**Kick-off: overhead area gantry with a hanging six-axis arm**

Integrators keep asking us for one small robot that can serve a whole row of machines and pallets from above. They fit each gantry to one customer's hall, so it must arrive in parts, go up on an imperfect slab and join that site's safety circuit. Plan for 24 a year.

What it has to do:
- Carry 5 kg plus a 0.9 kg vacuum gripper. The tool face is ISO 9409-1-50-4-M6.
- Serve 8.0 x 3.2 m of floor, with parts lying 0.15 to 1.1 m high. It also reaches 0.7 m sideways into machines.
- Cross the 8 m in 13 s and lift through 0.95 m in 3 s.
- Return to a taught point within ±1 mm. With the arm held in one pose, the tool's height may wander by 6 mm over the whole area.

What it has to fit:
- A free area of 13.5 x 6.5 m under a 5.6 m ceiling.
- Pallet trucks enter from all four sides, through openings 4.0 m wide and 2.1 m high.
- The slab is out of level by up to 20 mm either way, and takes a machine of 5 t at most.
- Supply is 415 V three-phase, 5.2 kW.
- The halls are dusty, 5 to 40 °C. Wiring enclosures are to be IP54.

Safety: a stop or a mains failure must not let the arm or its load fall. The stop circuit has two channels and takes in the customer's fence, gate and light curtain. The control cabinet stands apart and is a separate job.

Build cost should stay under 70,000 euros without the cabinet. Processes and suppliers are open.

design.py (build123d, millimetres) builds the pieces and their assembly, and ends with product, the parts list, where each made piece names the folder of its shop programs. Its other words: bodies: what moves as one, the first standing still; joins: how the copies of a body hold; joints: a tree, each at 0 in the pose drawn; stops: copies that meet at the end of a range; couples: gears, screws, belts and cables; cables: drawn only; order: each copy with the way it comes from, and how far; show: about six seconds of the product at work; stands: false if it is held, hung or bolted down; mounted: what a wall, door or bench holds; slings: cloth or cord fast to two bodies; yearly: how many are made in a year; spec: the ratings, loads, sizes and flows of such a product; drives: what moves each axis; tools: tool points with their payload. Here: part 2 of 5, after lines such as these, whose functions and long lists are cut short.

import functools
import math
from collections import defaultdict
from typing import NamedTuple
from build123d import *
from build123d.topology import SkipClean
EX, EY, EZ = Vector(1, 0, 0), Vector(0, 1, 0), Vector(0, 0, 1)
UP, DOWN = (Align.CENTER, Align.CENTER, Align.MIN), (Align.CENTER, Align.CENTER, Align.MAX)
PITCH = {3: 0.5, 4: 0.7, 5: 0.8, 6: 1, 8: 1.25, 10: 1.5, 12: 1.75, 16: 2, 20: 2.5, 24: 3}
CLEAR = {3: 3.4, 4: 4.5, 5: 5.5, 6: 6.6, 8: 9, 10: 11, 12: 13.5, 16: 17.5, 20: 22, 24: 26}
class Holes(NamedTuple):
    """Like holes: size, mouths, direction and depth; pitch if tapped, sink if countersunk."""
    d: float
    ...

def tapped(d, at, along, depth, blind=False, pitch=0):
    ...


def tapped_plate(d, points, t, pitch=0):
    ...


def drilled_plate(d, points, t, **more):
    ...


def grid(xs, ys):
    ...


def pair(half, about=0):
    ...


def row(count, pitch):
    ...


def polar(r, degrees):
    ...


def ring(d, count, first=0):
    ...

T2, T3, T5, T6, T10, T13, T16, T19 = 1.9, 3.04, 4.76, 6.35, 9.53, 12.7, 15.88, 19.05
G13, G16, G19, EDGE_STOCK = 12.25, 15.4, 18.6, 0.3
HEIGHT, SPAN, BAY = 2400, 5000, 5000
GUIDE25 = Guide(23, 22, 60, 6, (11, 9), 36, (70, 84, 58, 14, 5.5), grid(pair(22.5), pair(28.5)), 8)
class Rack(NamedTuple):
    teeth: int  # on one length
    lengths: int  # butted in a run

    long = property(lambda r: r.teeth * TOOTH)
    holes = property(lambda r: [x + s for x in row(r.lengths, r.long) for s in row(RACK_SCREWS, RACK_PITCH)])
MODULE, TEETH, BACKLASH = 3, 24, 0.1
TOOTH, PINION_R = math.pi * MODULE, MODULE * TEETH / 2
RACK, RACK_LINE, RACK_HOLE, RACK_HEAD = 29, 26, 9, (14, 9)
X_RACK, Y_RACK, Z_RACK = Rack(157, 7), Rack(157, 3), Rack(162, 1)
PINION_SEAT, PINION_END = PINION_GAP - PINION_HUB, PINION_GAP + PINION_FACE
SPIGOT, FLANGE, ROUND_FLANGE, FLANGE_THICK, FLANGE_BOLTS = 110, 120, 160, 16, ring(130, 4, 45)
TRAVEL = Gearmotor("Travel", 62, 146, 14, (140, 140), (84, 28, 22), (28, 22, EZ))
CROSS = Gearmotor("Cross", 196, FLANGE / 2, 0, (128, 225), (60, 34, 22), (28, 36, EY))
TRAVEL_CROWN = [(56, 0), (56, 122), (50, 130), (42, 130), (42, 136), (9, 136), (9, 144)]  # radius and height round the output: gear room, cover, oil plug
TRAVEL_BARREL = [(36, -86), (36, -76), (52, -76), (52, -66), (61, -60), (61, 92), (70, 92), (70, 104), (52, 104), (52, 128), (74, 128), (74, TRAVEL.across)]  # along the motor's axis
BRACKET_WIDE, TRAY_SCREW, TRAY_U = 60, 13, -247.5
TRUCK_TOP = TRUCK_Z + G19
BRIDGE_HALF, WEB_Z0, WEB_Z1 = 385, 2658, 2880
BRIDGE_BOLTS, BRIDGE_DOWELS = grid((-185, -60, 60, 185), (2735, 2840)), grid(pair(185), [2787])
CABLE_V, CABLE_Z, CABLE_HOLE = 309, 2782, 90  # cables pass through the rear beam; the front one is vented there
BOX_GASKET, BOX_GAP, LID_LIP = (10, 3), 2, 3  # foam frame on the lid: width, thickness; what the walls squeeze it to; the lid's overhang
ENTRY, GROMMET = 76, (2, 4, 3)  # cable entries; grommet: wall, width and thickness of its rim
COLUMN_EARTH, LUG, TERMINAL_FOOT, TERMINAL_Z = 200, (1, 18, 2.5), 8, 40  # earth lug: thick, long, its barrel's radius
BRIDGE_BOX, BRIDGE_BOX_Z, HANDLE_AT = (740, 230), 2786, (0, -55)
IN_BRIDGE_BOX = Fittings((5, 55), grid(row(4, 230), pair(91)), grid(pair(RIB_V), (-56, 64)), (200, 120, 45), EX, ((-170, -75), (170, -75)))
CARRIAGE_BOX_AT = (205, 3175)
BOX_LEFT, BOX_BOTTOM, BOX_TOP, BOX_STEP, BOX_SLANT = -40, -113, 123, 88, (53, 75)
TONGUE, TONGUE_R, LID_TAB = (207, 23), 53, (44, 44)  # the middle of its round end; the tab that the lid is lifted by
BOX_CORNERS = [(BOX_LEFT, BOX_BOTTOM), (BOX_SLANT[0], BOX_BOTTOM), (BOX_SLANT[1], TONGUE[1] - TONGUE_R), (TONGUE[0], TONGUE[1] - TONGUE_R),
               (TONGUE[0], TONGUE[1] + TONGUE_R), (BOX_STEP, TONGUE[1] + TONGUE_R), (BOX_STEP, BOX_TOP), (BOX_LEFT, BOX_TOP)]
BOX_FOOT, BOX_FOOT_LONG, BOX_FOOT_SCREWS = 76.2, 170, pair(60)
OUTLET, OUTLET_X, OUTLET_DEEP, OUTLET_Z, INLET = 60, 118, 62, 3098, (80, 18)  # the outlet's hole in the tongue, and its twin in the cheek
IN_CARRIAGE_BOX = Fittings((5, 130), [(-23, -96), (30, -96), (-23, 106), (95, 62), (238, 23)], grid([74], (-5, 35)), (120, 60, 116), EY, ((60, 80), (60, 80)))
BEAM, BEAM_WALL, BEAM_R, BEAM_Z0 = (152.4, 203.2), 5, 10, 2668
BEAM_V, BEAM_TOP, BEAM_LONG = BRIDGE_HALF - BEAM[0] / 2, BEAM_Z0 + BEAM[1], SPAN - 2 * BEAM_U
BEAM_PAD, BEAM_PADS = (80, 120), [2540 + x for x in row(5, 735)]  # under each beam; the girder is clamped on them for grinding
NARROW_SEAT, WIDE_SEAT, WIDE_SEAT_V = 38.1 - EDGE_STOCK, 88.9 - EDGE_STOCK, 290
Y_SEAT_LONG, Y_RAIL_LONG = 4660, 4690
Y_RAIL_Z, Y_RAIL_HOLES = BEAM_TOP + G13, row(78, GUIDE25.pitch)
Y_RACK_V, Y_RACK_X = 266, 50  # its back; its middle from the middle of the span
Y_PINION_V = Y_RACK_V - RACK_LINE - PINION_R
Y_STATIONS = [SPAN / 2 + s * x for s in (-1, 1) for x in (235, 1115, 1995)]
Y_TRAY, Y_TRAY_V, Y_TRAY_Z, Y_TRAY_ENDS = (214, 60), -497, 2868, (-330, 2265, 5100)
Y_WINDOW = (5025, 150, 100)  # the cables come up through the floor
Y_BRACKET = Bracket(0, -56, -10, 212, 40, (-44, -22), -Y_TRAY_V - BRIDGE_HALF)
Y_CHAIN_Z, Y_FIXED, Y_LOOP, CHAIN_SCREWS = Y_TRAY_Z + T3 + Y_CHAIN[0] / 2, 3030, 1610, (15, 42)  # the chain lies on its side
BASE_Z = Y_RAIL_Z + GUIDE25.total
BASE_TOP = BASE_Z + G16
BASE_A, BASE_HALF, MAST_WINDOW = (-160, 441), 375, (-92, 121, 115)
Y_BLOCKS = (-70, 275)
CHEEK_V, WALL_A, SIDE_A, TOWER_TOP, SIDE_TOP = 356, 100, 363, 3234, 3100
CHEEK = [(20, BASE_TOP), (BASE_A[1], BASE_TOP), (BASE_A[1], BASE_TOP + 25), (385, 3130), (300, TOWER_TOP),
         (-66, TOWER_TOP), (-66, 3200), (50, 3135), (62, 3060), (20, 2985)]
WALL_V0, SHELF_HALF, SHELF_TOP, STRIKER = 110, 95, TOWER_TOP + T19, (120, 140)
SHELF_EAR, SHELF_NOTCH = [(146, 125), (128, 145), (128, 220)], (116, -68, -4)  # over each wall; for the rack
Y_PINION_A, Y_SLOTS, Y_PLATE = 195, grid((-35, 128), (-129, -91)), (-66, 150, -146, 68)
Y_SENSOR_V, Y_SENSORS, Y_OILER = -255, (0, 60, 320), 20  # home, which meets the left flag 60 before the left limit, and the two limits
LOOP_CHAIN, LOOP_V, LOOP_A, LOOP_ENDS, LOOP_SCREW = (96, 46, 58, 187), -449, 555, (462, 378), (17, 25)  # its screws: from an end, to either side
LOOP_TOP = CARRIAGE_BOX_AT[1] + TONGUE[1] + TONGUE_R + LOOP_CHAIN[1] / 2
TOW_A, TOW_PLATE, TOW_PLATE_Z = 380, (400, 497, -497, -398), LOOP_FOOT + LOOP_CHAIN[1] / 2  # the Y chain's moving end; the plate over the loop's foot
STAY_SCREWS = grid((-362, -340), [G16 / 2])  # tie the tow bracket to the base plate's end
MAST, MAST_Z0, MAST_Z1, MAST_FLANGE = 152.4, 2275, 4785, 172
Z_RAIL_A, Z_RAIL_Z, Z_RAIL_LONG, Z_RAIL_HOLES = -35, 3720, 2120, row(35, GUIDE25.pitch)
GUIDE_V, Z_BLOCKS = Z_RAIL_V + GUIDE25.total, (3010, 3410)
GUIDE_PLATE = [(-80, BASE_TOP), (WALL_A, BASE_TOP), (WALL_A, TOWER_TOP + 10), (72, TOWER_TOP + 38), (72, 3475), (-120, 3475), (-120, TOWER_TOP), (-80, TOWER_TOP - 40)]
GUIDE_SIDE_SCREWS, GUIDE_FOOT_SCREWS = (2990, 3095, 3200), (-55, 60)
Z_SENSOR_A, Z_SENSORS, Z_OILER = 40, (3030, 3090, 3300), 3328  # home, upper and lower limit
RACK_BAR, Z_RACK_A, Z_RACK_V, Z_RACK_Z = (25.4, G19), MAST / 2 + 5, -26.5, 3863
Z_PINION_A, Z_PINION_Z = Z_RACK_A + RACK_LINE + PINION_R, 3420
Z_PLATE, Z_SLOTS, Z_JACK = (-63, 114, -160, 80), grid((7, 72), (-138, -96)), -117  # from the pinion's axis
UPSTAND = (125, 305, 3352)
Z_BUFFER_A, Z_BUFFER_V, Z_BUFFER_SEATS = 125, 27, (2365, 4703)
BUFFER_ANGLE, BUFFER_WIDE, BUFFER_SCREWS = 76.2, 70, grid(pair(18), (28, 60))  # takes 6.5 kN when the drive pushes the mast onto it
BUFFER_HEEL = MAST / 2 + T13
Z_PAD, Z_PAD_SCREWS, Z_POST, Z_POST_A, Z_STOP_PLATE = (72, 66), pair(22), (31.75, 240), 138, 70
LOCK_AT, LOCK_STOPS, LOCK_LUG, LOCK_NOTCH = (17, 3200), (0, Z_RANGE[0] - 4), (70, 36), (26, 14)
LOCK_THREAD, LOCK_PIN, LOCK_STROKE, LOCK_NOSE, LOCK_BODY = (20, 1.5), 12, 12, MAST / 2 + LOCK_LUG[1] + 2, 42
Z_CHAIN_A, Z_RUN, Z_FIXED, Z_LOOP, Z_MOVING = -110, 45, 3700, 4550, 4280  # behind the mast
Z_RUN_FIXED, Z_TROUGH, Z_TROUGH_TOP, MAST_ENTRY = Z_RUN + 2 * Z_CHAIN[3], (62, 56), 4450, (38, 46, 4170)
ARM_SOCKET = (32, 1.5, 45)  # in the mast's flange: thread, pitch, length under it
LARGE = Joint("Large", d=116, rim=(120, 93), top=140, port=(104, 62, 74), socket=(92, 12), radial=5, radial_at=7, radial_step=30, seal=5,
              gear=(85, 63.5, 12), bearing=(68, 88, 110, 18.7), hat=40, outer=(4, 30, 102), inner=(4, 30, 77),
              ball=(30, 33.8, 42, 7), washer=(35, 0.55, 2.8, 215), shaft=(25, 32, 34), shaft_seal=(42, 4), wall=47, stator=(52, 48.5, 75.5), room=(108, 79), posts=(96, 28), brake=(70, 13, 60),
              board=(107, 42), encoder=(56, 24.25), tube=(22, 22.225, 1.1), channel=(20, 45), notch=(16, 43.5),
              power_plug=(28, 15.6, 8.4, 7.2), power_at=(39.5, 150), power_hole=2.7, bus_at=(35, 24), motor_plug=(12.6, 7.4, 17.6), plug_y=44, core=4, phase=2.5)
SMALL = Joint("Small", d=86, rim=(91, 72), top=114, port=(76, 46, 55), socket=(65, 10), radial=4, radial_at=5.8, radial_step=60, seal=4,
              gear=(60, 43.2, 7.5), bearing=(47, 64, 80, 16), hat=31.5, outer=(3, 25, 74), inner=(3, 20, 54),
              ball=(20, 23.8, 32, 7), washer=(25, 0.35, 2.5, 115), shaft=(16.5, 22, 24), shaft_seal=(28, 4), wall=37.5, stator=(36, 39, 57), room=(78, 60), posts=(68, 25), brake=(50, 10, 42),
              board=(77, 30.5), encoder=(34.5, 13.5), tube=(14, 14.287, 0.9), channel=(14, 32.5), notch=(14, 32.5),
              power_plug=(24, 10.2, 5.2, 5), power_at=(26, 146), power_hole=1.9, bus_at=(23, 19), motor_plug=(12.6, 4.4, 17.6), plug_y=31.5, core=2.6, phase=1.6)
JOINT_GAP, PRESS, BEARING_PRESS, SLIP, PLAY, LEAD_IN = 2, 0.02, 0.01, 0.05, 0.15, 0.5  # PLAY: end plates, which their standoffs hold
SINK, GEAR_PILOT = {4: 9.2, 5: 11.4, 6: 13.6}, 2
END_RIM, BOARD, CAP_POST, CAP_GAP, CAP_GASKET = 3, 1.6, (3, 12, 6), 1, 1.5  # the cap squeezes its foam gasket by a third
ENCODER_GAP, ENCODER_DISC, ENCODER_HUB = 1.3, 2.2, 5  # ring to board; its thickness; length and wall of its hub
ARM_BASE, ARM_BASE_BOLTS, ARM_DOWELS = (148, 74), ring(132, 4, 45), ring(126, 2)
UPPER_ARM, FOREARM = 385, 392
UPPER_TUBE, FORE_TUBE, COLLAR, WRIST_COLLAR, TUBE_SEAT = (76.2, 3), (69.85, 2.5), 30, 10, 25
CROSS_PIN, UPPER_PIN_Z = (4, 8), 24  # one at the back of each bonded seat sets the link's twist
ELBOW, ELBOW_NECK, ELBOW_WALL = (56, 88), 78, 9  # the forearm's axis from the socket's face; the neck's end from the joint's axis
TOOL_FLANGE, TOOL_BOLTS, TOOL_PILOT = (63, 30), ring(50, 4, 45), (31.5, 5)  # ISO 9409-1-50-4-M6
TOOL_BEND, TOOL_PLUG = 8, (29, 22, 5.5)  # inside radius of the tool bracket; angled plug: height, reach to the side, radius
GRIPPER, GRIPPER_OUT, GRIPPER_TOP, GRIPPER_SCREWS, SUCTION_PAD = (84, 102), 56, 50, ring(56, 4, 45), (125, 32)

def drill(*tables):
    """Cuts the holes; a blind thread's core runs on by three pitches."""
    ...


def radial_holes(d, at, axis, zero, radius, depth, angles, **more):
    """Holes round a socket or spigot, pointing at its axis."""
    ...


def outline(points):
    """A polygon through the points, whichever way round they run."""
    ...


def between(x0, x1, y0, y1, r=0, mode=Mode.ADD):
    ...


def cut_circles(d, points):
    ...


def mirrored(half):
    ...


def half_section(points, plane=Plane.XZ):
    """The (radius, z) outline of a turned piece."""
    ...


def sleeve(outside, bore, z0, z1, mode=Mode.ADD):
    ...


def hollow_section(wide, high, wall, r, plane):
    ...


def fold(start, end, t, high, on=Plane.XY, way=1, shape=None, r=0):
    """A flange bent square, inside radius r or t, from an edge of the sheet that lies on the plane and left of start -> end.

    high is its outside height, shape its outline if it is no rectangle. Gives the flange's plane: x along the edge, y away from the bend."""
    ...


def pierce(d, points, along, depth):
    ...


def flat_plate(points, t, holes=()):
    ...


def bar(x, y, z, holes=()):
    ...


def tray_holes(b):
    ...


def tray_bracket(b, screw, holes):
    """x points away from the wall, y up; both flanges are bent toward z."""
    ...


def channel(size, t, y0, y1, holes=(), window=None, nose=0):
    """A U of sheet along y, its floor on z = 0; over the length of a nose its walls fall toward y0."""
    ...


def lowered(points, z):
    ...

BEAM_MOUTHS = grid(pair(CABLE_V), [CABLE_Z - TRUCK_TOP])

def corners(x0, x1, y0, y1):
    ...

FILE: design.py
# ---------------------------------------------------------------- bridge; long pieces lie along x about the middle of the span
Y_WALL_SCREWS = [(x - SPAN / 2, Y_TRAY_Z + z) for x, z in grid(Y_STATIONS, Y_BRACKET.screws)]
FRONT_BEAM_HOLES = [tapped(5, [(x, -BEAM[0] / 2, z - BEAM_Z0 - BEAM[1] / 2) for x, z in Y_WALL_SCREWS], EY, BEAM_WALL)]
END_PLATE_HOLES = [tapped_plate(12, lowered(BRIDGE_BOLTS, TRUCK_TOP), G19), drilled_plate(10, lowered(BRIDGE_DOWELS, TRUCK_TOP), G19, reamed=True)]
FRONT_SEAT_HOLES = [tapped_plate(GUIDE25.screw, grid(Y_RAIL_HOLES, [0]), G13)]
REAR_SEAT_HOLES = [tapped_plate(GUIDE25.screw, grid(Y_RAIL_HOLES, [BEAM_V - WIDE_SEAT_V]), G13),
                   tapped_plate(8, grid([Y_RACK_X + x for x in Y_RACK.holes], [Y_RACK_V - RACK_HOLE - WIDE_SEAT_V]), G13)]


def bridge_beam(holes=()):
    with BuildPart() as beam:
        extrude(hollow_section(*BEAM, BEAM_WALL, BEAM_R, Plane.YZ), amount=BEAM_LONG / 2, both=True)
        drill(*holes)
    return beam.part


def make_front_beam():
    return bridge_beam(FRONT_BEAM_HOLES)


def make_rear_beam():
    return bridge_beam()


def make_bridge_end_plate():
    """Its underside meets the truck, and is ground on the welded girder, square to the rail seats."""
    with BuildPart() as plate:
        with BuildSketch():
            between(*pair(BRIDGE_HALF), WEB_Z0 - TRUCK_TOP, WEB_Z1 - TRUCK_TOP, 6)
            cut_circles(CABLE_HOLE, BEAM_MOUTHS)
        extrude(amount=G19 / 2, both=True)
        drill(*END_PLATE_HOLES)
    return plate.part


def make_beam_pad():
    return bar(*BEAM_PAD, T19)


def make_front_seat():
    return bar(Y_SEAT_LONG, NARROW_SEAT, G13, FRONT_SEAT_HOLES)


def make_rear_seat():
    return bar(Y_SEAT_LONG, WIDE_SEAT, G13, REAR_SEAT_HOLES)


def make_bridge_tray_bracket():
    return tray_bracket(Y_BRACKET, 5, [Holes(CLEAR[4], tray_holes(Y_BRACKET), -EY, T3)])


def bridge_tray_holes(x0, x1):
    """The trays' own y runs along the bridge, their x toward the front."""
    return [Holes(CLEAR[4], [(0, x - x0, T3) for s in sorted(Y_STATIONS) for x in pair(TRAY_SCREW, s) if x0 < x < x1], -EZ, T3, sink=SINK[4])]


LEFT_TRAY_HOLES, RIGHT_TRAY_HOLES = bridge_tray_holes(*Y_TRAY_ENDS[:2]), bridge_tray_holes(*Y_TRAY_ENDS[1:])


def make_left_bridge_tray():
    return channel(Y_TRAY, T3, 0, Y_TRAY_ENDS[1] - Y_TRAY_ENDS[0] - 0.5, LEFT_TRAY_HOLES)


def make_right_bridge_tray():
    chain = Holes(CLEAR[6], [(Y_TRAY[0] / 2, Y_FIXED - x - Y_TRAY_ENDS[1], Y_CHAIN_Z - Y_TRAY_Z) for x in CHAIN_SCREWS], -EX, T3)
    return channel(Y_TRAY, T3, 0.5, Y_TRAY_ENDS[2] - Y_TRAY_ENDS[1], [*RIGHT_TRAY_HOLES, chain], (Y_WINDOW[0] - Y_TRAY_ENDS[1], *Y_WINDOW[1:]))


# ---------------------------------------------------------------- junction boxes; the back lies on z = 0
BRIDGE_BOX_HOLES, CARRIAGE_BACK_HOLES = ([Holes(5, [(x, y, T3) for x, y in f.studs], -EZ, T3)] for f in (IN_BRIDGE_BOX, IN_CARRIAGE_BOX))
BRIDGE_LID_HOLES, CARRIAGE_LID_HOLES = ([drilled_plate(5, f.earth[1:], T2)] for f in (IN_BRIDGE_BOX, IN_CARRIAGE_BOX))
BRIDGE_ENTRIES = grid(pair(CABLE_V), [CABLE_Z - BRIDGE_BOX_Z])
HANDLE_SCREWS = [(HANDLE_AT[0], HANDLE_AT[1] + y) for y in pair(36)]


def make_bridge_box():
    """Back and long walls are one U; the two ends are welded in all round."""
    x, y = BRIDGE_BOX[0] / 2, BRIDGE_BOX[1] / 2 - 2 * T3
    with BuildPart() as box:
        with BuildSketch():
            Rectangle(2 * x, 2 * y)
            cut_circles(CLEAR[6], IN_BRIDGE_BOX.screws)
            cut_circles(ENTRY, BRIDGE_ENTRIES)
        extrude(amount=T3)
        for s in (-1, 1):
            fold((s * x, s * y), (-s * x, s * y), T3, IN_BRIDGE_BOX.deep - BOX_GAP)
        drill(*BRIDGE_BOX_HOLES)
    return box.part


def make_bridge_box_end():
    """y = 0 is the outside of the box's back."""
    with BuildPart() as end:
        with BuildSketch():
            between(*pair(BRIDGE_BOX[1] / 2 - T3), T3, IN_BRIDGE_BOX.deep - BOX_GAP)
            fillet(vertices().group_by(Axis.Y)[0], T3)
        extrude(amount=T3 / 2, both=True)
    return end.part


def make_bridge_box_gasket():
    with BuildPart() as gasket:
        with BuildSketch():
            RectangleRounded(*(side + 2 * LID_LIP for side in BRIDGE_BOX), 6)
            RectangleRounded(*(side + 2 * (LID_LIP - BOX_GASKET[0]) for side in BRIDGE_BOX), 3, mode=Mode.SUBTRACT)
        extrude(amount=BOX_GASKET[1] / 2, both=True)
    return gasket.part


def make_bridge_box_lid():
    with BuildPart() as lid:
        with BuildSketch():
            RectangleRounded(*(side + 2 * LID_LIP for side in BRIDGE_BOX), 6)
            cut_circles(CLEAR[5], IN_BRIDGE_BOX.posts + HANDLE_SCREWS)
        extrude(amount=T2 / 2, both=True)
        drill(*BRIDGE_LID_HOLES)
    return lid.part


LOOP_DEEP = -LOOP_V - CHEEK_V - T13
OUTLET_MOUTH = Plane((OUTLET_X, TONGUE[1] - TONGUE_R, OUTLET_DEEP), x_dir=-EX, z_dir=-EY)
INLET_MOUTH = Plane((BOX_STEP, LOOP_TOP - CARRIAGE_BOX_AT[1], LOOP_DEEP), x_dir=EZ, z_dir=EX)
CARRIAGE_BOX_HOLES = [tapped(6, [(LOOP_ENDS[1] + LOOP_SCREW[0] - CARRIAGE_BOX_AT[0], TONGUE[1] + TONGUE_R, z) for z in pair(LOOP_SCREW[1], LOOP_DEEP)], -EY, T3)]
BOX_FOOT_AT = CARRIAGE_BOX_AT[0] + BOX_LEFT + BOX_FOOT_LONG / 2, CARRIAGE_BOX_AT[1] + BOX_BOTTOM - BOX_FOOT / 2
BOX_FOOT_HOLES = [tapped(8, [(x, BOX_FOOT / 2, 0) for x in BOX_FOOT_SCREWS], -EY, BEAM_WALL)]


def stepped_outline(grow, corner, root):
    """The carriage box's outline, grown all round; root is the radius of the two hollow corners at the tongue."""
    with BuildSketch() as sketch:
        outline(BOX_CORNERS)
        with Locations(TONGUE):
            Circle(TONGUE_R)
        offset(amount=grow, kind=Kind.INTERSECTION)
        sharp = vertices().filter_by(lambda p: p.X < TONGUE[0] - 1)
        roots = sharp.filter_by(lambda p: abs(abs(p.Y - TONGUE[1]) - TONGUE_R - grow) < 0.01)
        fillet(sharp - roots, corner)
        fillet(vertices().filter_by(lambda p: any(p.distance_to(q) < 0.01 for q in roots)), root)
    return sketch.sketch


def make_carriage_box():
    """The wall is one strip, welded shut on its left side."""
    with BuildPart() as box:
        with BuildSketch():
            add(stepped_outline(0, 2 * T3, T3))
            add(stepped_outline(-T3, T3, 2 * T3), mode=Mode.SUBTRACT)
        extrude(amount=IN_CARRIAGE_BOX.deep - BOX_GAP)
        with BuildSketch(OUTLET_MOUTH):
            Circle(OUTLET / 2)
        extrude(amount=-T3, mode=Mode.SUBTRACT)
        with BuildSketch(INLET_MOUTH):
            SlotOverall(*INLET)
        extrude(amount=-T3, mode=Mode.SUBTRACT)
        drill(*CARRIAGE_BOX_HOLES)
    return box.part


def make_carriage_box_back():
    with BuildPart() as back:
        with BuildSketch():
            add(stepped_outline(-T3, T3, 2 * T3))
            cut_circles(CLEAR[6], IN_CARRIAGE_BOX.screws)
        extrude(amount=T3)
        drill(*CARRIAGE_BACK_HOLES)
    return back.part


def make_carriage_box_foot():
    with BuildPart() as foot:
        extrude(hollow_section(BOX_FOOT, BOX_FOOT, BEAM_WALL, BEAM_R, Plane.YZ), amount=BOX_FOOT_LONG / 2, both=True)
        drill(*BOX_FOOT_HOLES)
    return foot.part


def make_carriage_box_gasket():
    with BuildPart() as gasket:
        with BuildSketch():
            add(stepped_outline(LID_LIP, 8, 2))
            add(stepped_outline(LID_LIP - BOX_GASKET[0], 3, 10), mode=Mode.SUBTRACT)
        extrude(amount=BOX_GASKET[1] / 2, both=True)
    return gasket.part


def make_carriage_box_lid():
    top = BOX_TOP + LID_LIP
    with BuildPart() as lid:
        with BuildSketch():
            add(stepped_outline(LID_LIP, 8, 2))
            between(BOX_LEFT - LID_TAB[0], BOX_LEFT + 30, top - LID_TAB[1], top, 14)
            cut_circles(CLEAR[5], IN_CARRIAGE_BOX.posts)
        extrude(amount=T2 / 2, both=True)
        drill(*CARRIAGE_LID_HOLES)
    return lid.part


# ---------------------------------------------------------------- carriage; heights count from the base plate's top
Y_BLOCK_BOLTS = [(a + da, v + dv) for a, v in grid(Y_BLOCKS, pair(BEAM_V)) for da, dv in GUIDE25.bolts]
Y_PLATE_SCREWS = [(Y_PINION_A + a, Y_PINION_V + v) for a, v in Y_SLOTS]
Y_OILER_AT = Y_OILER, Y_RACK_V - RACK_LINE
GUIDE_MID = GUIDE_V + G19 / 2
BASE_PLATE_HOLES = [
    drilled_plate(CLEAR[8], Y_BLOCK_BOLTS, G16), drilled_plate(12, grid(GUIDE_FOOT_SCREWS, pair(GUIDE_MID)), G16),
    tapped_plate(10, Y_PLATE_SCREWS, G16), tapped_plate(12, [*grid(Y_SENSORS, [Y_SENSOR_V]), Y_OILER_AT], G16, 1),
    tapped(6, [(BASE_A[1], v, 0) for v, _ in STAY_SCREWS], -EX, 12, True)]
STAY_HOLES = [drilled_plate(CLEAR[6], STAY_SCREWS, T10)]
BOX_FOOT_BOLTS = [(BOX_FOOT_AT[0] + x, BOX_FOOT_AT[1]) for x in BOX_FOOT_SCREWS]
CHEEK_HOLES = [tapped_plate(6, [(CARRIAGE_BOX_AT[0] + x, CARRIAGE_BOX_AT[1] + z - BASE_TOP) for x, z in IN_CARRIAGE_BOX.screws], T13),
               drilled_plate(CLEAR[8], lowered(BOX_FOOT_BOLTS, BASE_TOP), T13)]
UPSTAND_HOLES = [tapped_plate(10, [(Z_PINION_A + a, Z_PINION_Z + z - SHELF_TOP) for a, z in Z_SLOTS], T13)]
Z_BLOCK_BOLTS = [(Z_RAIL_A + da, z + dz) for z in Z_BLOCKS for dz, da in GUIDE25.bolts]
GUIDE_PLATE_HOLES = [
    drilled_plate(CLEAR[8], lowered(Z_BLOCK_BOLTS, BASE_TOP), G19),
    tapped_plate(12, lowered([*grid([Z_SENSOR_A], Z_SENSORS), (Z_RAIL_A, Z_OILER)], BASE_TOP), G19, 1),
    tapped_plate(LOCK_THREAD[0], lowered([LOCK_AT], BASE_TOP), G19, LOCK_THREAD[1]),
    tapped(10, [(WALL_A, z - BASE_TOP, 0) for z in GUIDE_SIDE_SCREWS], -EX, 20, True),
    tapped(10, [(a, 0, 0) for a in GUIDE_FOOT_SCREWS], EY, 17, True)]
TOW_PLATE_HOLES = [drilled_plate(CLEAR[6], grid([LOOP_ENDS[0] + LOOP_SCREW[0]], pair(LOOP_SCREW[1], LOOP_V)), T6)]
TOW_LUG_HOLES = [tapped_plate(6, grid(CHAIN_SCREWS, [0]), T6)]
WALL_CABLE, WALL_LANE = (250, 3060), 130  # cable way through both walls, and between the rear one and the Y drive


def make_base_plate():
    with BuildPart() as plate:
        with BuildSketch():
            between(*BASE_A, *pair(BASE_HALF))
            chamfer(vertices().group_by(Axis.X)[0], 45)
            between(*MAST_WINDOW[:2], *pair(MAST_WINDOW[2]), 15, Mode.SUBTRACT)
            between(*pair(57, Y_PINION_A), *pair(57, Y_PINION_V), 12, Mode.SUBTRACT)  # for the pinion and the flange screws' heads
        extrude(amount=G16 / 2, both=True)
        drill(*BASE_PLATE_HOLES)
    return plate.part


def make_cheek():
    with BuildPart() as cheek:
        with BuildSketch():
            outline(lowered(CHEEK, BASE_TOP))
            cut_circles(20, [(397, 80), (78, 240)])
            cut_circles(OUTLET, [(CARRIAGE_BOX_AT[0] + OUTLET_X, OUTLET_Z - BASE_TOP)])
        extrude(amount=T13 / 2, both=True)
        drill(*CHEEK_HOLES)
    return cheek.part


def make_tower_wall():
    with BuildPart() as wall:
        with BuildSketch():
            between(WALL_V0, CHEEK_V, 0, TOWER_TOP - BASE_TOP)
            cut_circles(13, grid([GUIDE_MID], [z - BASE_TOP for z in GUIDE_SIDE_SCREWS]))  # wide, to set the guide plates
            cut_circles(70, lowered([WALL_CABLE], BASE_TOP))
        extrude(amount=T13 / 2, both=True)
    return wall.part


def make_side_wall():
    low, high = SIDE_TOP - BASE_TOP, TOWER_TOP - BASE_TOP
    with BuildPart() as wall:
        with BuildSketch():
            outline(mirrored([(CHEEK_V, 0), (CHEEK_V, low), (SHELF_HALF + 36, low), (SHELF_HALF + 16, high)]))
            between(*pair(SHELF_HALF - 10), low + 40, high - 24, 15, Mode.SUBTRACT)
            cut_circles(CROSS.frame[0] + 16, [(Y_PINION_V, T13 + CROSS.behind)])  # cradles the Y motor
        extrude(amount=T13 / 2, both=True)
    return wall.part


def make_shelf():
    """Bridges the two walls at full width; only the rack is let in."""
    half = [(WALL_A, SHELF_EAR[-1][1]), *SHELF_EAR[::-1], (SHELF_EAR[0][0], SHELF_HALF), (SIDE_A + T13, SHELF_HALF)]
    with BuildPart() as shelf:
        with BuildSketch():
            outline(half + [(a, -v) for a, v in half[::-1]])
            fillet([v for v in vertices() if v.X == SHELF_EAR[0][0] and abs(v.Y) == SHELF_HALF], 10)
            between(0, *SHELF_NOTCH, 8, Mode.SUBTRACT)
            with Locations(*((a, v + 20) for a, v in Y_PLATE_SCREWS if v < SHELF_HALF)):
                SlotCenterToCenter(40, 22, 90, mode=Mode.SUBTRACT)  # notches for the driver
        extrude(amount=T19 / 2, both=True)
    return shelf.part


def make_upstand():
    return flat_plate(corners(*UPSTAND[:2], 0, UPSTAND[2] - SHELF_TOP), T13, UPSTAND_HOLES)


def make_y_striker():
    return flat_plate(mirrored([(STRIKER[0] / 2, 0), (STRIKER[0] / 2, STRIKER[1] - 15), (STRIKER[0] / 2 - 15, STRIKER[1])]), T13)


def make_z_stop_post():
    with BuildPart() as post:
        Cylinder(Z_POST[0] / 2, Z_POST[1], align=DOWN)
    return post.part


def make_z_stop_plate():
    """Meets the buffer on its whole face."""
    with BuildPart() as plate:
        Cylinder(Z_STOP_PLATE / 2, T10)
    return plate.part


def make_z_chain_trough():
    chain = Holes(CLEAR[6], [(0, Z_FIXED + z - BASE_TOP, 0) for z in CHAIN_SCREWS], EZ, T3)
    return channel(Z_TROUGH, T3, 0, Z_TROUGH_TOP - BASE_TOP, [chain])


def make_guide_plate():
    return flat_plate(lowered(GUIDE_PLATE, BASE_TOP), G19, GUIDE_PLATE_HOLES)


def make_tow_stay():
    """Arches over the tray's wall and stands on the tow plate; heights count from the base plate's underside."""
    foot, front, back = TOW_PLATE_Z + T6 - BASE_Z, LOOP_V - 20, TOW_PLATE[3] - 8
    return flat_plate([(front, foot), (back, foot), (back + 6, 16), (-382, 16), (-378, -3), (-328, -3), (-328, 18), (-368, 40), (front + 40, 40), (front, 22)], T10, STAY_HOLES)


def make_tow_plate():
    """The cable loop's foot hangs under it."""
    with BuildPart() as plate:
        with BuildSketch():
            between(*TOW_PLATE, 6)
        extrude(amount=T6 / 2, both=True)
        drill(*TOW_PLATE_HOLES)
    return plate.part


def make_tow_lug():
    """Takes the moving end of the Y chain, which lies on it from x = 0 on."""
    return flat_plate(corners(TOW_A + 4 - LOOP_ENDS[0], 58, -17, TOW_PLATE_Z - Y_CHAIN_Z), T6, TOW_LUG_HOLES)


# ---------------------------------------------------------------- mast
MAST_TUBE_HOLES = [Holes(MAST_ENTRY[0], [(-MAST / 2, MAST_ENTRY[1], MAST_ENTRY[2] - MAST_Z0)], EX, BEAM_WALL)]
MAST_FLANGE_HOLES = [tapped_plate(8, ARM_BASE_BOLTS, G16), drilled_plate(8, ARM_DOWELS, G16, reamed=True), tapped_plate(ARM_SOCKET[0], [(0, 0)], G16, ARM_SOCKET[1])]
MAST_CAP_HOLES = [tapped_plate(12, [(0, 0)], T10)]  # takes the lifting eye
MAST_LUG_HOLES = [tapped_plate(6, grid(CHAIN_SCREWS, [Z_CHAIN_A]), T6)]
MAST_SEAT_HOLES = [tapped_plate(GUIDE25.screw, grid(Z_RAIL_HOLES, [0]), G13)]
RACK_BAR_HOLES = [tapped_plate(8, grid(Z_RACK.holes, [Z_RACK_A + RACK_HOLE - MAST / 2 - RACK_BAR[0] / 2]), RACK_BAR[1])]


def make_mast_tube():
    with BuildPart() as tube:
        extrude(hollow_section(MAST, MAST, BEAM_WALL, BEAM_R, Plane.XY), amount=MAST_Z1 - MAST_Z0)
        drill(*MAST_TUBE_HOLES)
    return tube.part


def make_mast_flange():
    with BuildPart() as flange:
        with BuildSketch():
            RectangleRounded(MAST_FLANGE, MAST_FLANGE, 14)
        extrude(amount=G16 / 2, both=True)
        drill(*MAST_FLANGE_HOLES)
    return flange.part


def make_mast_cap():
    with BuildPart() as cap:
        with BuildSketch():
            RectangleRounded(MAST - 4, MAST - 4, BEAM_R - 2)
        extrude(amount=T10 / 2, both=True)
        drill(*MAST_CAP_HOLES)
    return cap.part


def make_mast_seat():
    return bar(Z_RAIL_LONG, NARROW_SEAT, G13, MAST_SEAT_HOLES)


def make_rack_bar():
    return bar(Z_RACK.long, *RACK_BAR, RACK_BAR_HOLES)


def make_mast_chain_lug():
    with BuildPart() as lug:
        with BuildSketch():
            between(-5, 62, Z_CHAIN_A - 22, -MAST / 2)
        extrude(amount=T6 / 2, both=True)
        drill(*MAST_LUG_HOLES)
    return lug.part


def make_lock_lug():
    """Stands on the mast with y = 0; the plunger's pin enters the notch."""
    with BuildPart() as lug:
        with BuildSketch():
            between(*pair(LOCK_LUG[0] / 2), 0, LOCK_LUG[1])
            chamfer(vertices().group_by(Axis.Y)[-1], 6)
            between(*pair(LOCK_NOTCH[0] / 2), *pair(LOCK_NOTCH[1], LOCK_LUG[1]), 3, Mode.SUBTRACT)
        extrude(amount=T19 / 2, both=True)
    return lug.part


MAST_PAD_HOLES = [tapped_plate(8, BUFFER_SCREWS, T13)]
BUFFER_BRACKET_HOLES = [Holes(CLEAR[12], [(Z_BUFFER_A - BUFFER_HEEL, 0, 0)], EZ, T13), Holes(CLEAR[8], [(0, y, z) for y, z in BUFFER_SCREWS], EX, T13)]


def make_mast_pad():
    return flat_plate(corners(*pair(BUFFER_WIDE / 2), 0, BUFFER_ANGLE - 4), T13, MAST_PAD_HOLES)


def make_mast_buffer_bracket():
    """The buffer stands under z = 0; x = 0 lies on the pad."""
    with BuildPart() as bracket:
        with BuildSketch(Plane.XZ):
            between(0, BUFFER_ANGLE, 0, T13)
            between(0, T13, 0, BUFFER_ANGLE)
        extrude(amount=BUFFER_WIDE / 2, both=True)
        drill(*BUFFER_BRACKET_HOLES)
    return bracket.part


# ---------------------------------------------------------------- arm
def axial(points, z):
    return [(x, y, z) for x, y in points]


def pin_hole(d, at, axis, zero, radius, depth, **more):
    return radial_holes(d, at, axis, zero, radius, depth, [0], reamed=True, **more)


def socket_holes(j, at, axis, zero):
    """For the screws, which draw the socket's wall onto the spigot, and last the dowel's, which lets the spigot in one way only."""
    radius, wall = j.port[0] / 2, (j.port[0] - j.socket[0]) / 2 + 1
    return radial_holes(CLEAR[j.radial], at, axis, zero, radius, wall, j.radial_angles, sink=SINK[j.radial]) + pin_hole(j.radial, at, axis, zero, radius, wall)


def spigot_holes(j, z):
    """The dowel's hole is deep enough to drive the dowel right in, which frees the spigot."""
    round_it = (0, 0, z), EZ, EX, (j.socket[0] - SLIP) / 2
    return radial_holes(j.radial, *round_it, 2 * j.radial + 2, j.radial_angles, pitch=PITCH[j.radial], blind=True) + pin_hole(j.radial, *round_it, j.pin[1] + 3, blind=True)


def post_points(j):
    return ring(j.posts[0], 3, 60)


def gear_screws(screws):
    return ring(screws[2], 12, 15)


def housing_bore(j):
    """From the output face: seal and gear unit, wall with the shaft's seal, stator, rear room."""
    seat, seal, way, stator, step = j.bearing[2] / 2, j.shaft_seal[0] / 2, j.shaft[1] / 2 + 1.5, j.gear[0] / 2, j.hat + j.shaft_seal[1]
    return [(seat + LEAD_IN, 0), (seat, LEAD_IN), (seat, j.hat), (seal + LEAD_IN, j.hat), (seal, j.hat + LEAD_IN), (seal, step), (way, step), (way, j.wall),
            (stator - 1, j.wall), (stator - 1, j.stator[1]), (stator, j.stator[1]), (stator, j.room[1] - LEAD_IN), (stator + LEAD_IN, j.room[1]),
            (j.room[0] / 2, j.room[1]), (j.room[0] / 2, j.rim[0] + 10)]


def housing_holes(j):
    return [tapped(j.outer[0], axial(gear_screws(j.outer), j.hat), EZ, j.bearing_z + j.outer[1] - j.hat + 1.5, True), tapped(3, axial(post_points(j), j.room[1]), -EZ, 6.5, True)]


def channel_span(j):
    return j.port[1] - j.channel[0] / 2, j.port[1] + j.socket[0] / 2 - 3

def housing_skin(j, z0=0, z1=0, x1=0):
    """Barrel and side port with their blend; the three sizes add machining stock at the ends."""
    with BuildPart() as skin:
        with Locations((0, 0, -10)):
            Cylinder(j.d / 2, j.rim[0] + 30, align=UP)
        with Locations(Plane((0, 0, j.port[1]), x_dir=EZ, z_dir=EX)):
            Cylinder(j.port[0] / 2, j.port[2] + x1, align=UP)
        fillet(edges().filter_by(GeomType.BSPLINE), 4)
        split(bisect_by=Plane.XY.offset(-z0))
        split(bisect_by=j.slant.offset(z1), keep=Keep.BOTTOM)
    return skin.part


def housing(j):
    port = Plane((j.port[2], 0, j.port[1]), x_dir=EZ, z_dir=EX)
    low, high = channel_span(j)
    with BuildPart() as body:
        add(housing_skin(j))
        revolve(half_section([(0, 0), *housing_bore(j), (0, j.rim[0] + 10)]), Axis.Z, mode=Mode.SUBTRACT)
        with Locations(port):
            Cylinder(j.socket[0] / 2, j.socket[1], align=DOWN, mode=Mode.SUBTRACT)
            Cone(j.socket[0] / 2, j.socket[0] / 2 + LEAD_IN, LEAD_IN, align=DOWN, mode=Mode.SUBTRACT)
        with BuildSketch(port) as way:  # the cable's way from the port to the rear room
            with Locations(((low + high) / 2 - j.port[1], 0)):
                SlotOverall(high - low, j.channel[0])
        extrude(way.sketch, amount=j.channel[1] - j.port[2], mode=Mode.SUBTRACT)
        drill(*housing_holes(j), *socket_holes(j, (j.port[2] - j.radial_at, 0, j.port[1]), EX, EZ))
    return body.part


def make_large_housing():
    return housing(LARGE)


def make_small_housing():
    return housing(SMALL)


def output_flange_section(j):
    """The recess for the circular spline and the seat of the front rotor bearing are bored in one holding: they centre the wave generator."""
    rim, z0, top, floor = (j.socket[0] - SLIP) / 2, j.flange_z, j.gear_z + GEAR_PILOT, j.washer_z
    pilot, ball, seat, way = j.gear[0] / 2, j.sliding_seat / 2, (j.tube[0] - 2 * PRESS) / 2, round(j.tube_bore, 1) / 2
    outside = [(rim - LEAD_IN, z0), (rim, z0 + LEAD_IN), (rim, top - LEAD_IN), (rim - LEAD_IN, top)]
    return outside, [(pilot + LEAD_IN, top), (pilot, top - LEAD_IN), (pilot, j.gear_z), (ball + LEAD_IN, j.gear_z), (ball, j.gear_z - LEAD_IN),
                     (ball, floor), (seat + LEAD_IN, floor), (seat, floor - LEAD_IN), (seat, j.tube_z[0]), (way, j.tube_z[0]), (way, z0 + 1.5), (way + 1.5, z0)]


def output_flange(j):
    points = axial(gear_screws(j.inner), j.flange_z)
    with BuildPart() as flange:
        revolve(half_section(sum(output_flange_section(j), [])), Axis.Z)
        pierce(CLEAR[j.inner[0]], points, EZ, j.gear_z - j.flange_z)
        pierce(2 * j.inner[0], points, EZ, j.inner_head_z - j.flange_z)
        drill(*spigot_holes(j, -JOINT_GAP - j.radial_at))
    return flange.part


def make_large_output_flange():
    return output_flange(LARGE)


def make_small_output_flange():
    return output_flange(SMALL)


def rotor_shaft_section(j):
    """The outside: front bearing and wave generator, the seal's land, the magnets, then rear bearing, brake and encoder."""
    journal, land, seat, z0, z1 = (j.ball[0] + BEARING_PRESS) / 2, j.shaft[1] / 2, (j.shaft[2] + PRESS) / 2, j.shaft_z, j.board_z - ENCODER_GAP
    return [(journal - 0.3, z0), (journal, z0 + 0.6), (journal, j.bearing_z), (land - 0.5, j.bearing_z), (land, j.bearing_z + 1.5), (land, j.wall + 1), (seat - 0.3, j.wall + 1), (seat, j.wall + 1.6),
            (seat, j.room[1] - 1.6), (seat - 0.3, j.room[1] - 1), (land, j.room[1] - 1), (land, j.room[1]), (journal, j.room[1]), (journal, z1 - 0.6), (journal - 0.3, z1)]


def rotor_shaft(j):
    outside = rotor_shaft_section(j)
    with BuildPart() as shaft:
        revolve(half_section([*outside, (j.shaft[0] / 2, outside[-1][1]), (j.shaft[0] / 2, j.shaft_z)]), Axis.Z)
    return shaft.part


def make_large_rotor_shaft():
    return rotor_shaft(LARGE)


def make_small_rotor_shaft():
    return rotor_shaft(SMALL)


def end_plate_section(j):
    """The wave generator stands next to the front bearing, so only an eighth of this plate's offset reaches it: 0.015 at most."""
    rim, hub, ball, z0 = (j.room[0] - PLAY) / 2, j.brake[0] / 2, j.ball_seat / 2, j.room[1]
    outside = [(rim - LEAD_IN, z0), (rim, z0 + LEAD_IN), (rim, z0 + END_RIM), (hub, z0 + END_RIM), (hub, j.brake_z)]
    return outside, [(ball - 2, j.brake_z), (ball - 2, z0 + j.ball[3]), (ball, z0 + j.ball[3]), (ball, z0 + LEAD_IN), (ball + LEAD_IN, z0)]


def end_plate_holes(j):
    return [Holes(CLEAR[3], axial(post_points(j), j.room[1] + END_RIM), -EZ, END_RIM), tapped(3, axial(ring(j.brake[2], 3), j.brake_z), -EZ, j.brake_z - j.room[1])]


def motor_end_plate(j):
    with BuildPart() as plate:
        revolve(half_section(sum(end_plate_section(j), [])), Axis.Z)
        split(bisect_by=Plane.YZ.offset(j.channel[1]), keep=Keep.BOTTOM)  # lets the cables by
        with BuildSketch(Plane.XY.offset(j.room[1])):
            SlotCenterPoint((0, j.room[0] / 2), (0, j.notch[1]), j.notch[0])  # open, for the motor's leads with their plug
        extrude(amount=END_RIM, mode=Mode.SUBTRACT)
        drill(*end_plate_holes(j))
    return plate.part


def make_large_end_plate():
    return motor_end_plate(LARGE)


def make_small_end_plate():
    return motor_end_plate(SMALL)


def cable_tube(j):
    """Carries the cables through the rotor, and the output's angle to the board; each plug passes its bore."""
    with BuildPart() as tube:
        sleeve(j.tube[0], j.tube_bore, *j.tube_z)
    return tube.part


def make_large_cable_tube():
    return cable_tube(LARGE)


def make_small_cable_tube():
    return cable_tube(SMALL)


def plug_places(j):
    """On the board's top, for the leads from the tube and from the port: two power plugs, x toward their cores, and two bus plugs. Under it: motor and brake."""
    (r, angle), top = j.power_at, j.board_z + BOARD
    power = [facing((*polar(r, s * angle), top), EZ, Vector(polar(1, s * (angle - 90)))) for s in (1, -1)]
    return power, [facing((j.bus_at[0], y, top), EZ, way) for y, way in ((0, -EY), (j.bus_at[1], EY))], [facing((0, s * j.plug_y, j.board_z), -EZ, EX) for s in (1, -1)]


def power_pins(j, seat):
    long, *_, pitch = j.power_plug
    return [(p.X, p.Y) for p in on(seat, [(2 - long / 2, y) for y in pair(pitch / 2)])]


def driver_board(j):
    with BuildPart() as board:
        with BuildSketch():
            Circle(j.board[0] / 2)
            between(j.board[1], j.d, *pair(j.d), mode=Mode.SUBTRACT)
            cut_circles(j.board_hole, [(0, 0)])
            cut_circles(3.2, post_points(j))
            cut_circles(j.power_hole, [at for seat in plug_places(j)[0] for at in power_pins(j, seat)])
        extrude(amount=BOARD)
    return board.part


def make_large_driver_board():
    return driver_board(LARGE)


def make_small_driver_board():
    return driver_board(SMALL)


def joint_cap(j):
    wall, corner, edge = 2.5, j.d / 9, j.d / 2

    def dome(inset):
        with BuildSketch(Plane.XZ) as section:
            between(0, edge - inset, j.rim[1] - 5, j.top - inset)
            fillet(vertices().group_by(Axis.Y)[-1].sort_by(Axis.X)[-1], corner - inset)
        return section.sketch

    with BuildPart() as cap:
        revolve(dome(0), Axis.Z)
        revolve(dome(wall), Axis.Z, mode=Mode.SUBTRACT)
        split(bisect_by=j.slant.offset(CAP_GAP))
        with Locations(*axial(post_points(j), j.cap_seat)):
            Cylinder(4.6, j.top - j.cap_seat, align=UP)
        revolve(dome(-0.01), Axis.Z, mode=Mode.INTERSECT)
        pierce(CLEAR[3], axial(post_points(j), j.top), -EZ, j.top - j.cap_seat)
        pierce(6.2, axial(post_points(j), j.top), -EZ, j.top - j.cap_seat - 3)
    return cap.part


def make_large_cap():
    return joint_cap(LARGE)


def make_small_cap():
    return joint_cap(SMALL)


def cap_gasket(j):
    """Covers the housing's slanted rim, which is longer than it is wide."""
    longer = round(math.hypot(j.d, j.rim[0] - j.rim[1]) - j.d)
    with BuildPart() as gasket:
        with BuildSketch():
            SlotCenterToCenter(longer, j.d)
            SlotCenterToCenter(longer, j.room[0], mode=Mode.SUBTRACT)
        extrude(amount=CAP_GASKET / 2, both=True)
    return gasket.part


def make_large_cap_gasket():
    return cap_gasket(LARGE)


def make_small_cap_gasket():
    return cap_gasket(SMALL)


# The base stands on z = 0 and carries the first joint's socket
BASE_FOOT, BASE_POCKET = 12, 17
ARM_BASE_OUTSIDE = [(ARM_BASE[0] / 2 - 1, 0), (ARM_BASE[0] / 2, 1), (ARM_BASE[0] / 2, BASE_FOOT), (LARGE.port[0] / 2, ARM_BASE[1] - 14), (LARGE.port[0] / 2, ARM_BASE[1])]
ARM_BASE_INSIDE = [(LARGE.socket[0] / 2 + LEAD_IN, ARM_BASE[1]), (LARGE.socket[0] / 2, ARM_BASE[1] - LEAD_IN), (LARGE.socket[0] / 2, ARM_BASE[1] - LARGE.socket[1]),
                   (42, ARM_BASE[1] - LARGE.socket[1]), (42, 0)]
ARM_BASE_HOLES = [*socket_holes(LARGE, (0, 0, ARM_BASE[1] - LARGE.radial_at), EZ, EX), Holes(8, axial(ARM_DOWELS, 0), EZ, 10, blind=True, reamed=True)]


def make_arm_base():
    with BuildPart() as base:
        revolve(half_section(ARM_BASE_OUTSIDE + ARM_BASE_INSIDE), Axis.Z)
        with BuildSketch(Plane.XY.offset(BASE_FOOT)) as pockets:
            with PolarLocations(Vector(ARM_BASE_BOLTS[0]).length + 10, 4, 45):
                SlotCenterToCenter(20, BASE_POCKET)
        extrude(pockets.sketch, amount=ARM_BASE[1], mode=Mode.SUBTRACT)
        pierce(CLEAR[8], axial(ARM_BASE_BOLTS, BASE_FOOT), -EZ, BASE_FOOT)
        drill(*ARM_BASE_HOLES)
    return base.part


# Collars: the spigot lies under z = 0, the bonded tube over it
def spigot(j):
    r = (j.socket[0] - SLIP) / 2
    return [(r - LEAD_IN, -j.socket[1]), (r, LEAD_IN - j.socket[1]), (r, 0), (j.port[0] / 2, 0)]


BOND = 0.3  # glue line on the diameter, between bare faces; it also takes up the drawn tubes' tolerance
COLLAR_NECK = 42
UPPER_COLLAR_OUTSIDE = [*spigot(LARGE), (LARGE.port[0] / 2, 3), (COLLAR_NECK, UPPER_PIN_Z - 4), (COLLAR_NECK, COLLAR)]
UPPER_COLLAR_INSIDE = [((UPPER_TUBE[0] + BOND) / 2 + LEAD_IN, COLLAR), ((UPPER_TUBE[0] + BOND) / 2, COLLAR - LEAD_IN), ((UPPER_TUBE[0] + BOND) / 2, COLLAR - TUBE_SEAT),
                       (32, COLLAR - TUBE_SEAT), (32, -LARGE.socket[1])]
WRIST_PLUG = FORE_TUBE[0] / 2 - FORE_TUBE[1] - BOND / 2
WRIST_END = WRIST_COLLAR + TUBE_SEAT
WRIST_COLLAR_OUTSIDE = [*spigot(SMALL), (SMALL.port[0] / 2, 2), (FORE_TUBE[0] / 2, WRIST_COLLAR), (WRIST_PLUG, WRIST_COLLAR), (WRIST_PLUG, WRIST_END - 1), (WRIST_PLUG - 1, WRIST_END)]
WRIST_COLLAR_INSIDE = [(28.5, WRIST_END), (28.5, 4), (22, 4), (22, -SMALL.socket[1])]
UPPER_TUBE_LONG = UPPER_ARM - 2 * (LARGE.port[2] + COLLAR - TUBE_SEAT)
FORE_TUBE_LONG = FOREARM - SMALL.port[2] - WRIST_COLLAR - ELBOW[1] + TUBE_SEAT


def cross_pin_holes(heights, way, radius):
    return [h for z in heights for h in pin_hole(CROSS_PIN[0], (0, 0, z), EZ, way, radius, 5)]


UPPER_COLLAR_HOLES = spigot_holes(LARGE, -LARGE.radial_at) + cross_pin_holes([UPPER_PIN_Z], EX, COLLAR_NECK)
WRIST_COLLAR_HOLES = spigot_holes(SMALL, -SMALL.radial_at) + cross_pin_holes([WRIST_COLLAR + TUBE_SEAT / 2], -EX, WRIST_PLUG)
UPPER_TUBE_HOLES = cross_pin_holes(pair(UPPER_ARM / 2 - LARGE.port[2] - UPPER_PIN_Z, UPPER_TUBE_LONG / 2), EX, UPPER_TUBE[0] / 2)
FORE_TUBE_HOLES = cross_pin_holes(pair((FORE_TUBE_LONG - TUBE_SEAT) / 2, FORE_TUBE_LONG / 2), -EX, FORE_TUBE[0] / 2)


def make_upper_arm_collar():
    with BuildPart() as collar:
        revolve(half_section(UPPER_COLLAR_OUTSIDE + UPPER_COLLAR_INSIDE), Axis.Z)
        drill(*UPPER_COLLAR_HOLES)
    return collar.part


def make_wrist_collar():
    with BuildPart() as collar:
        revolve(half_section(WRIST_COLLAR_OUTSIDE + WRIST_COLLAR_INSIDE), Axis.Z)
        drill(*WRIST_COLLAR_HOLES)
    return collar.part


def arm_tube(size, long, holes):
    with BuildPart() as tube:
        sleeve(size[0], size[0] - 2 * size[1], 0, long)
        drill(*holes)
    return tube.part


def make_upper_arm_tube():
    return arm_tube(UPPER_TUBE, UPPER_TUBE_LONG, UPPER_TUBE_HOLES)


def make_forearm_tube():
    return arm_tube(FORE_TUBE, FORE_TUBE_LONG, FORE_TUBE_HOLES)


ELBOW_HOLES = socket_holes(LARGE, (LARGE.radial_at, 0, 0), EX, EY) + pin_hole(CROSS_PIN[0], (ELBOW[0], TUBE_SEAT / 2 - ELBOW[1], 0), EY, -EX, ELBOW_NECK / 2, 5)


def elbow_skin(wall=0, past=0):
    """Round sections from the socket on x = 0 to the neck, which points along -y; with wall, the room inside."""
    straight, throat = LARGE.socket[1], ELBOW[0] - ELBOW_NECK / 2 - LARGE.socket[1]
    drop = LARGE.port[0] / 2 + throat
    with BuildPart() as skin:
        for turn in range(0, 91, 15):
            inner = Vector(straight, -drop) + Vector(polar(throat, 90 - turn))
            outer = Vector(straight + (throat + ELBOW_NECK) * math.sin(math.radians(turn)), -drop + (throat + LARGE.port[0]) * math.cos(math.radians(turn)))
            with BuildSketch(Plane((inner + outer) / 2, x_dir=inner - outer, z_dir=(outer - inner).cross(EZ))):
                Circle((outer - inner).length / 2 - wall)
        loft()
        with Locations(Plane((straight, 0, 0), x_dir=-EY, z_dir=-EX)):
            Cylinder(LARGE.port[0] / 2 - wall, straight + past, align=UP)
        with Locations(Plane((ELBOW[0], -drop, 0), x_dir=-EX, z_dir=-EY)):
            Cylinder(ELBOW_NECK / 2 - wall, ELBOW[1] - drop + past, align=UP)
    return skin.part


def make_elbow():
    with BuildPart() as elbow:
        add(elbow_skin())
        add(elbow_skin(ELBOW_WALL, 1), mode=Mode.SUBTRACT)
        for mouth, way, d, depth in (((0, 0, 0), -EX, *LARGE.socket), ((ELBOW[0], -ELBOW[1], 0), -EY, FORE_TUBE[0] + BOND, TUBE_SEAT)):
            with Locations(Plane(mouth, z_dir=way)):
                Cylinder(d / 2, depth, align=DOWN, mode=Mode.SUBTRACT)
                Cone(d / 2, d / 2 + LEAD_IN, LEAD_IN, align=DOWN, mode=Mode.SUBTRACT)
        drill(*ELBOW_HOLES)
    return elbow.part


# The tool flange has its socket on z = 0; x points to the tool's plug
TOOL_SOCKET_Z, TOOL_DOWEL = 16, (-25, 0)
TOOL_FLANGE_OUTSIDE = [(SMALL.port[0] / 2, 0), (SMALL.port[0] / 2, 22), (TOOL_FLANGE[0] / 2, 25.5), (TOOL_FLANGE[0] / 2, TOOL_FLANGE[1] - LEAD_IN), (TOOL_FLANGE[0] / 2 - LEAD_IN, TOOL_FLANGE[1])]
TOOL_FLANGE_FRONT = [(TOOL_PILOT[0] / 2 + LEAD_IN, TOOL_FLANGE[1]), (TOOL_PILOT[0] / 2, TOOL_FLANGE[1] - LEAD_IN), (TOOL_PILOT[0] / 2, TOOL_FLANGE[1] - TOOL_PILOT[1]), (7, TOOL_FLANGE[1] - TOOL_PILOT[1])]
TOOL_FLANGE_REAR = [(7, 21), (21, 21), (21, SMALL.socket[1]), (SMALL.socket[0] / 2, SMALL.socket[1]), (SMALL.socket[0] / 2, LEAD_IN), (SMALL.socket[0] / 2 + LEAD_IN, 0)]
TOOL_FLANGE_HOLES = [
    *socket_holes(SMALL, (0, 0, SMALL.radial_at), EZ, EX), tapped(6, axial(TOOL_BOLTS, TOOL_FLANGE[1]), -EZ, 9, True),
    Holes(6, axial([TOOL_DOWEL], TOOL_FLANGE[1]), -EZ, 7, blind=True, reamed=True), tapped(8, [(SMALL.port[0] / 2, 0, TOOL_SOCKET_Z)], -EX, 18, pitch=1)]
TOOL_BRACKET_HOLES = [Holes(6.1, [(0, -TOOL_DOWEL[0], T5)], -EZ, T5)]


def make_tool_flange():
    with BuildPart() as flange:
        revolve(half_section(TOOL_FLANGE_OUTSIDE + TOOL_FLANGE_FRONT + TOOL_FLANGE_REAR), Axis.Z)
        drill(*TOOL_FLANGE_HOLES)
    return flange.part


def make_tool_bracket():
    half, edge = 33, GRIPPER_TOP - TOOL_BEND
    with BuildPart() as bracket:
        with BuildSketch():
            between(-half, half, -half, edge)
            fillet(vertices().group_by(Axis.Y)[0], 25)
            cut_circles(CLEAR[6], TOOL_BOLTS)
        extrude(amount=T5)
        fold((half, edge), (-half, edge), T5, GRIPPER_OUT + half, r=TOOL_BEND)
        fillet(edges().filter_by(Axis.Y).group_by(Axis.Z)[-1], 22)
        pierce(CLEAR[5], [(x, GRIPPER_TOP, GRIPPER_OUT + z) for x, z in GRIPPER_SCREWS], EY, T5)
        drill(*TOOL_BRACKET_HOLES)
    return bracket.part


# ---------------------------------------------------------------- bought: fasteners
HEX = {3: 5.5, 4: 7, 5: 8, 6: 10, 8: 13, 10: 16, 12: 18, 16: 24, 20: 30, 24: 36}
CAP_HEAD = {3: 5.5, 4: 7, 5: 8.5, 6: 10, 8: 13, 10: 16, 12: 18}
BUTTON_HEAD = {3: 5.7, 4: 7.6, 5: 9.5, 6: 10.5, 8: 14}
HEX_KEY = {3: 2.5, 4: 3, 5: 4, 6: 5, 8: 6, 10: 8, 12: 10}


def hexagon(flats, z0, z1, mode=Mode.ADD):
    with BuildSketch(Plane.XY.offset(z0)) as sketch:
        RegularPolygon(flats / 2, 6, major_radius=False)
    extrude(sketch.sketch, amount=z1 - z0, mode=mode)


def make_cap_screw(d, long):
    with BuildPart() as screw:
        Cylinder(d / 2, long, align=DOWN)
        Cylinder(CAP_HEAD[d] / 2, d, align=UP)
        hexagon(HEX_KEY[d], 0.45 * d, d, Mode.SUBTRACT)
    return screw.part


def make_button_screw(d, long):
    with BuildPart() as screw:
        revolve(half_section([(0, -long), (d / 2, -long), (d / 2, 0), (BUTTON_HEAD[d] / 2, 0), (BUTTON_HEAD[d] / 2, 0.1 * d), (0.65 * d, 0.4 * d), (0.4 * d, 0.55 * d), (0, 0.55 * d)]), Axis.Z)
        hexagon(0.62 * d, 0.2 * d, d, Mode.SUBTRACT)
    return screw.part


def make_countersunk_screw(d, long):
    with BuildPart() as screw:
        revolve(half_section([(0, -long), (d / 2, -long), (d / 2, -0.62 * d), (1.12 * d, 0), (0, 0)]), Axis.Z)
        hexagon(0.62 * d, -0.4 * d, 0, Mode.SUBTRACT)
    return screw.part


def make_set_screw(d, long):
    with BuildPart() as screw:
        Cylinder(d / 2, long, align=DOWN)
        hexagon(d / 2, -2, 0, Mode.SUBTRACT)
    return screw.part


def make_hex_bolt(d, long):
    with BuildPart() as bolt:
        Cylinder(d / 2, long, align=DOWN)
        hexagon(HEX[d], 0, 0.625 * d)
    return bolt.part


def make_nut(d, high):
    with BuildPart() as nut:
        hexagon(HEX[d], 0, high)
        Cylinder(d / 2, high, align=UP, mode=Mode.SUBTRACT)
    return nut.part


def make_ring(outside, bore, z0, z1):
    with BuildPart() as piece:
        sleeve(outside, bore, z0, z1)
    return piece.part


def make_pin(d, long, align=UP):
    with BuildPart() as pin:
        Cylinder(d / 2, long, align=align)
        chamfer(edges().filter_by(GeomType.CIRCLE), 0.6)
    return pin.part


def make_anchor():
    with BuildPart() as anchor:
        with Locations((0, 0, -T19)):
            Cylinder(10, T19 + 28, align=UP)
        Cylinder(18.5, 3, align=UP)
        hexagon(HEX[20], 3, 21)
    return anchor.part


def make_standoff(d, long, stud=0):
    with BuildPart() as post:
        hexagon(HEX[d] - 0.5, 0, long)
        if stud:
            Cylinder(d / 2, stud, align=DOWN)
        drill(*standoff_holes(d, long, stud))
    return post.part


def standoff_holes(d, long, stud=0):
    return [tapped(d, [(0, 0, long)], -EZ, 2 * d + 1)] + ([] if stud else [tapped(d, [(0, 0, 0)], EZ, 2 * d + 3)])


def make_earth_lug():
    """A ring with its crimp barrel along x."""
    thick, long, r = LUG
    with BuildPart() as lug:
        with BuildSketch():
            Circle(5)
            between(0, long, *pair(1.5))
            cut_circles(5.3, [(0, 0)])
        extrude(amount=thick)
        with Locations(Plane((long, 0, r + 0.3), z_dir=-EX)):
            Cylinder(r, long / 2, align=UP)
    return lug.part


# ---------------------------------------------------------------- bought: guides, racks and gearmotors
def rail_section(g, play=0):
    w, waist, h = g.wide / 2 + play, 0.38 * g.wide + play, g.high + play
    with BuildSketch(Plane.YZ) as section:
        outline(mirrored([(w, 0), (w, 0.27 * h), (waist, 0.42 * h), (waist, 0.6 * h), (w, 0.75 * h), (w, h - 1.5), (w - 1.5, h)]))
    return section.sketch


def make_rail(g, long, holes):
    with BuildPart() as rail:
        extrude(rail_section(g), amount=long / 2, both=True)
        with Locations(*[(x, 0, g.high) for x in holes]):
            CounterBoreHole(CLEAR[g.screw] / 2, g.head[0] / 2, g.head[1], g.high)
    return rail.part


def block_holes(g):
    return [tapped(g.bolt, axial(g.bolts, g.total), -EZ, g.block[3])]


def make_block(g):
    wide, long, steel, flange, gap = g.block
    with BuildPart() as block:
        with Locations((0, 0, g.total)):
            Box(steel, wide, flange, align=DOWN)
        with Locations((0, 0, gap)):
            Box(long, 0.66 * wide, g.total - gap - 1, align=UP)  # ball returns and wipers
        extrude(rail_section(g, 0.04), amount=long, both=True, mode=Mode.SUBTRACT)
        drill(*block_holes(g))
    return block.part


@functools.cache
def rack_length(count):
    """Along x; the back lies on y = 0, the counterbores face z."""
    slope, root, end = math.tan(math.radians(20)), RACK_LINE - 1.25 * MODULE, count * TOOTH / 2
    foot, crest = TOOTH / 4 + 1.25 * MODULE * slope, TOOTH / 4 - MODULE * slope
    teeth = [p for x in row(count, TOOTH) for p in ((x - foot, root), (x - crest, RACK), (x + crest, RACK), (x + foot, root))]
    with BuildPart() as length:
        with BuildSketch():
            outline([(end, root), (end, 0), (-end, 0), (-end, root), *teeth])
        extrude(amount=RACK / 2, both=True)
        with Locations(*[(x, RACK_HOLE, RACK / 2) for x in Rack(count, 1).holes]):
            CounterBoreHole(CLEAR[8] / 2, RACK_HEAD[0] / 2, RACK_HEAD[1], RACK)
    return length.part


def make_rack(run):
    one = rack_length(run.teeth)
    with BuildPart() as rack, SkipClean():
        with GridLocations(run.long, 1, run.lengths, 1):
            add(one, clean=False)
    return rack.part


GEAR_CASE_HOLES = [tapped(8, axial(FLANGE_BOLTS, 0), -EZ, 14)]
OUTPUT_SHAFT_HOLES = [tapped(10, [(0, 0, PINION_END - 1)], -EZ, 24)]
KEY_Z = (PINION_SEAT + PINION_END) / 2


def output_face(g):
    """Spigot, the shaft's room and the flange's threads; the flange's face is z = 0, the case lies behind it."""
    Cylinder((SPIGOT - SLIP) / 2, 3.5, align=UP)
    pierce(35.1, [(0, 0, 3.5)], -EZ, 64 - g.longer)
    drill(*GEAR_CASE_HOLES)


def square_flange():
    with BuildSketch() as sketch:
        RectangleRounded(FLANGE, FLANGE, 14)
    extrude(sketch.sketch, amount=-FLANGE_THICK)


def make_travel_gear_case():
    """A bevel stage on a round flange; its barrel lies along x, from the bearing cover to the motor's flange."""
    with BuildPart() as case:
        Cylinder(ROUND_FLANGE / 2, FLANGE_THICK, align=DOWN)
        revolve(half_section([(r, -z) for r, z in [(0, 0), *TRAVEL_CROWN, (0, TRAVEL_CROWN[-1][1])]]), Axis.Z)
        barrel = Plane((0, 0, -TRAVEL.behind), x_dir=EY, z_dir=-EZ)
        revolve(half_section([(0, TRAVEL_BARREL[0][1]), *TRAVEL_BARREL, (0, TRAVEL.across)], barrel), Axis(barrel.origin, EX))
        output_face(TRAVEL)
    return case.part


def make_cross_gear_case():
    """A planetary stage, then the bevel head with the motor on its x side."""
    with BuildPart() as case:
        square_flange()
        Cylinder(52, CROSS.behind, align=DOWN)
        with BuildSketch(Plane.YZ):
            with Locations((0, -CROSS.behind)):
                RectangleRounded(FLANGE - 4, FLANGE - 4, 14)
        extrude(amount=CROSS.across, both=True)
        output_face(CROSS)
    return case.part
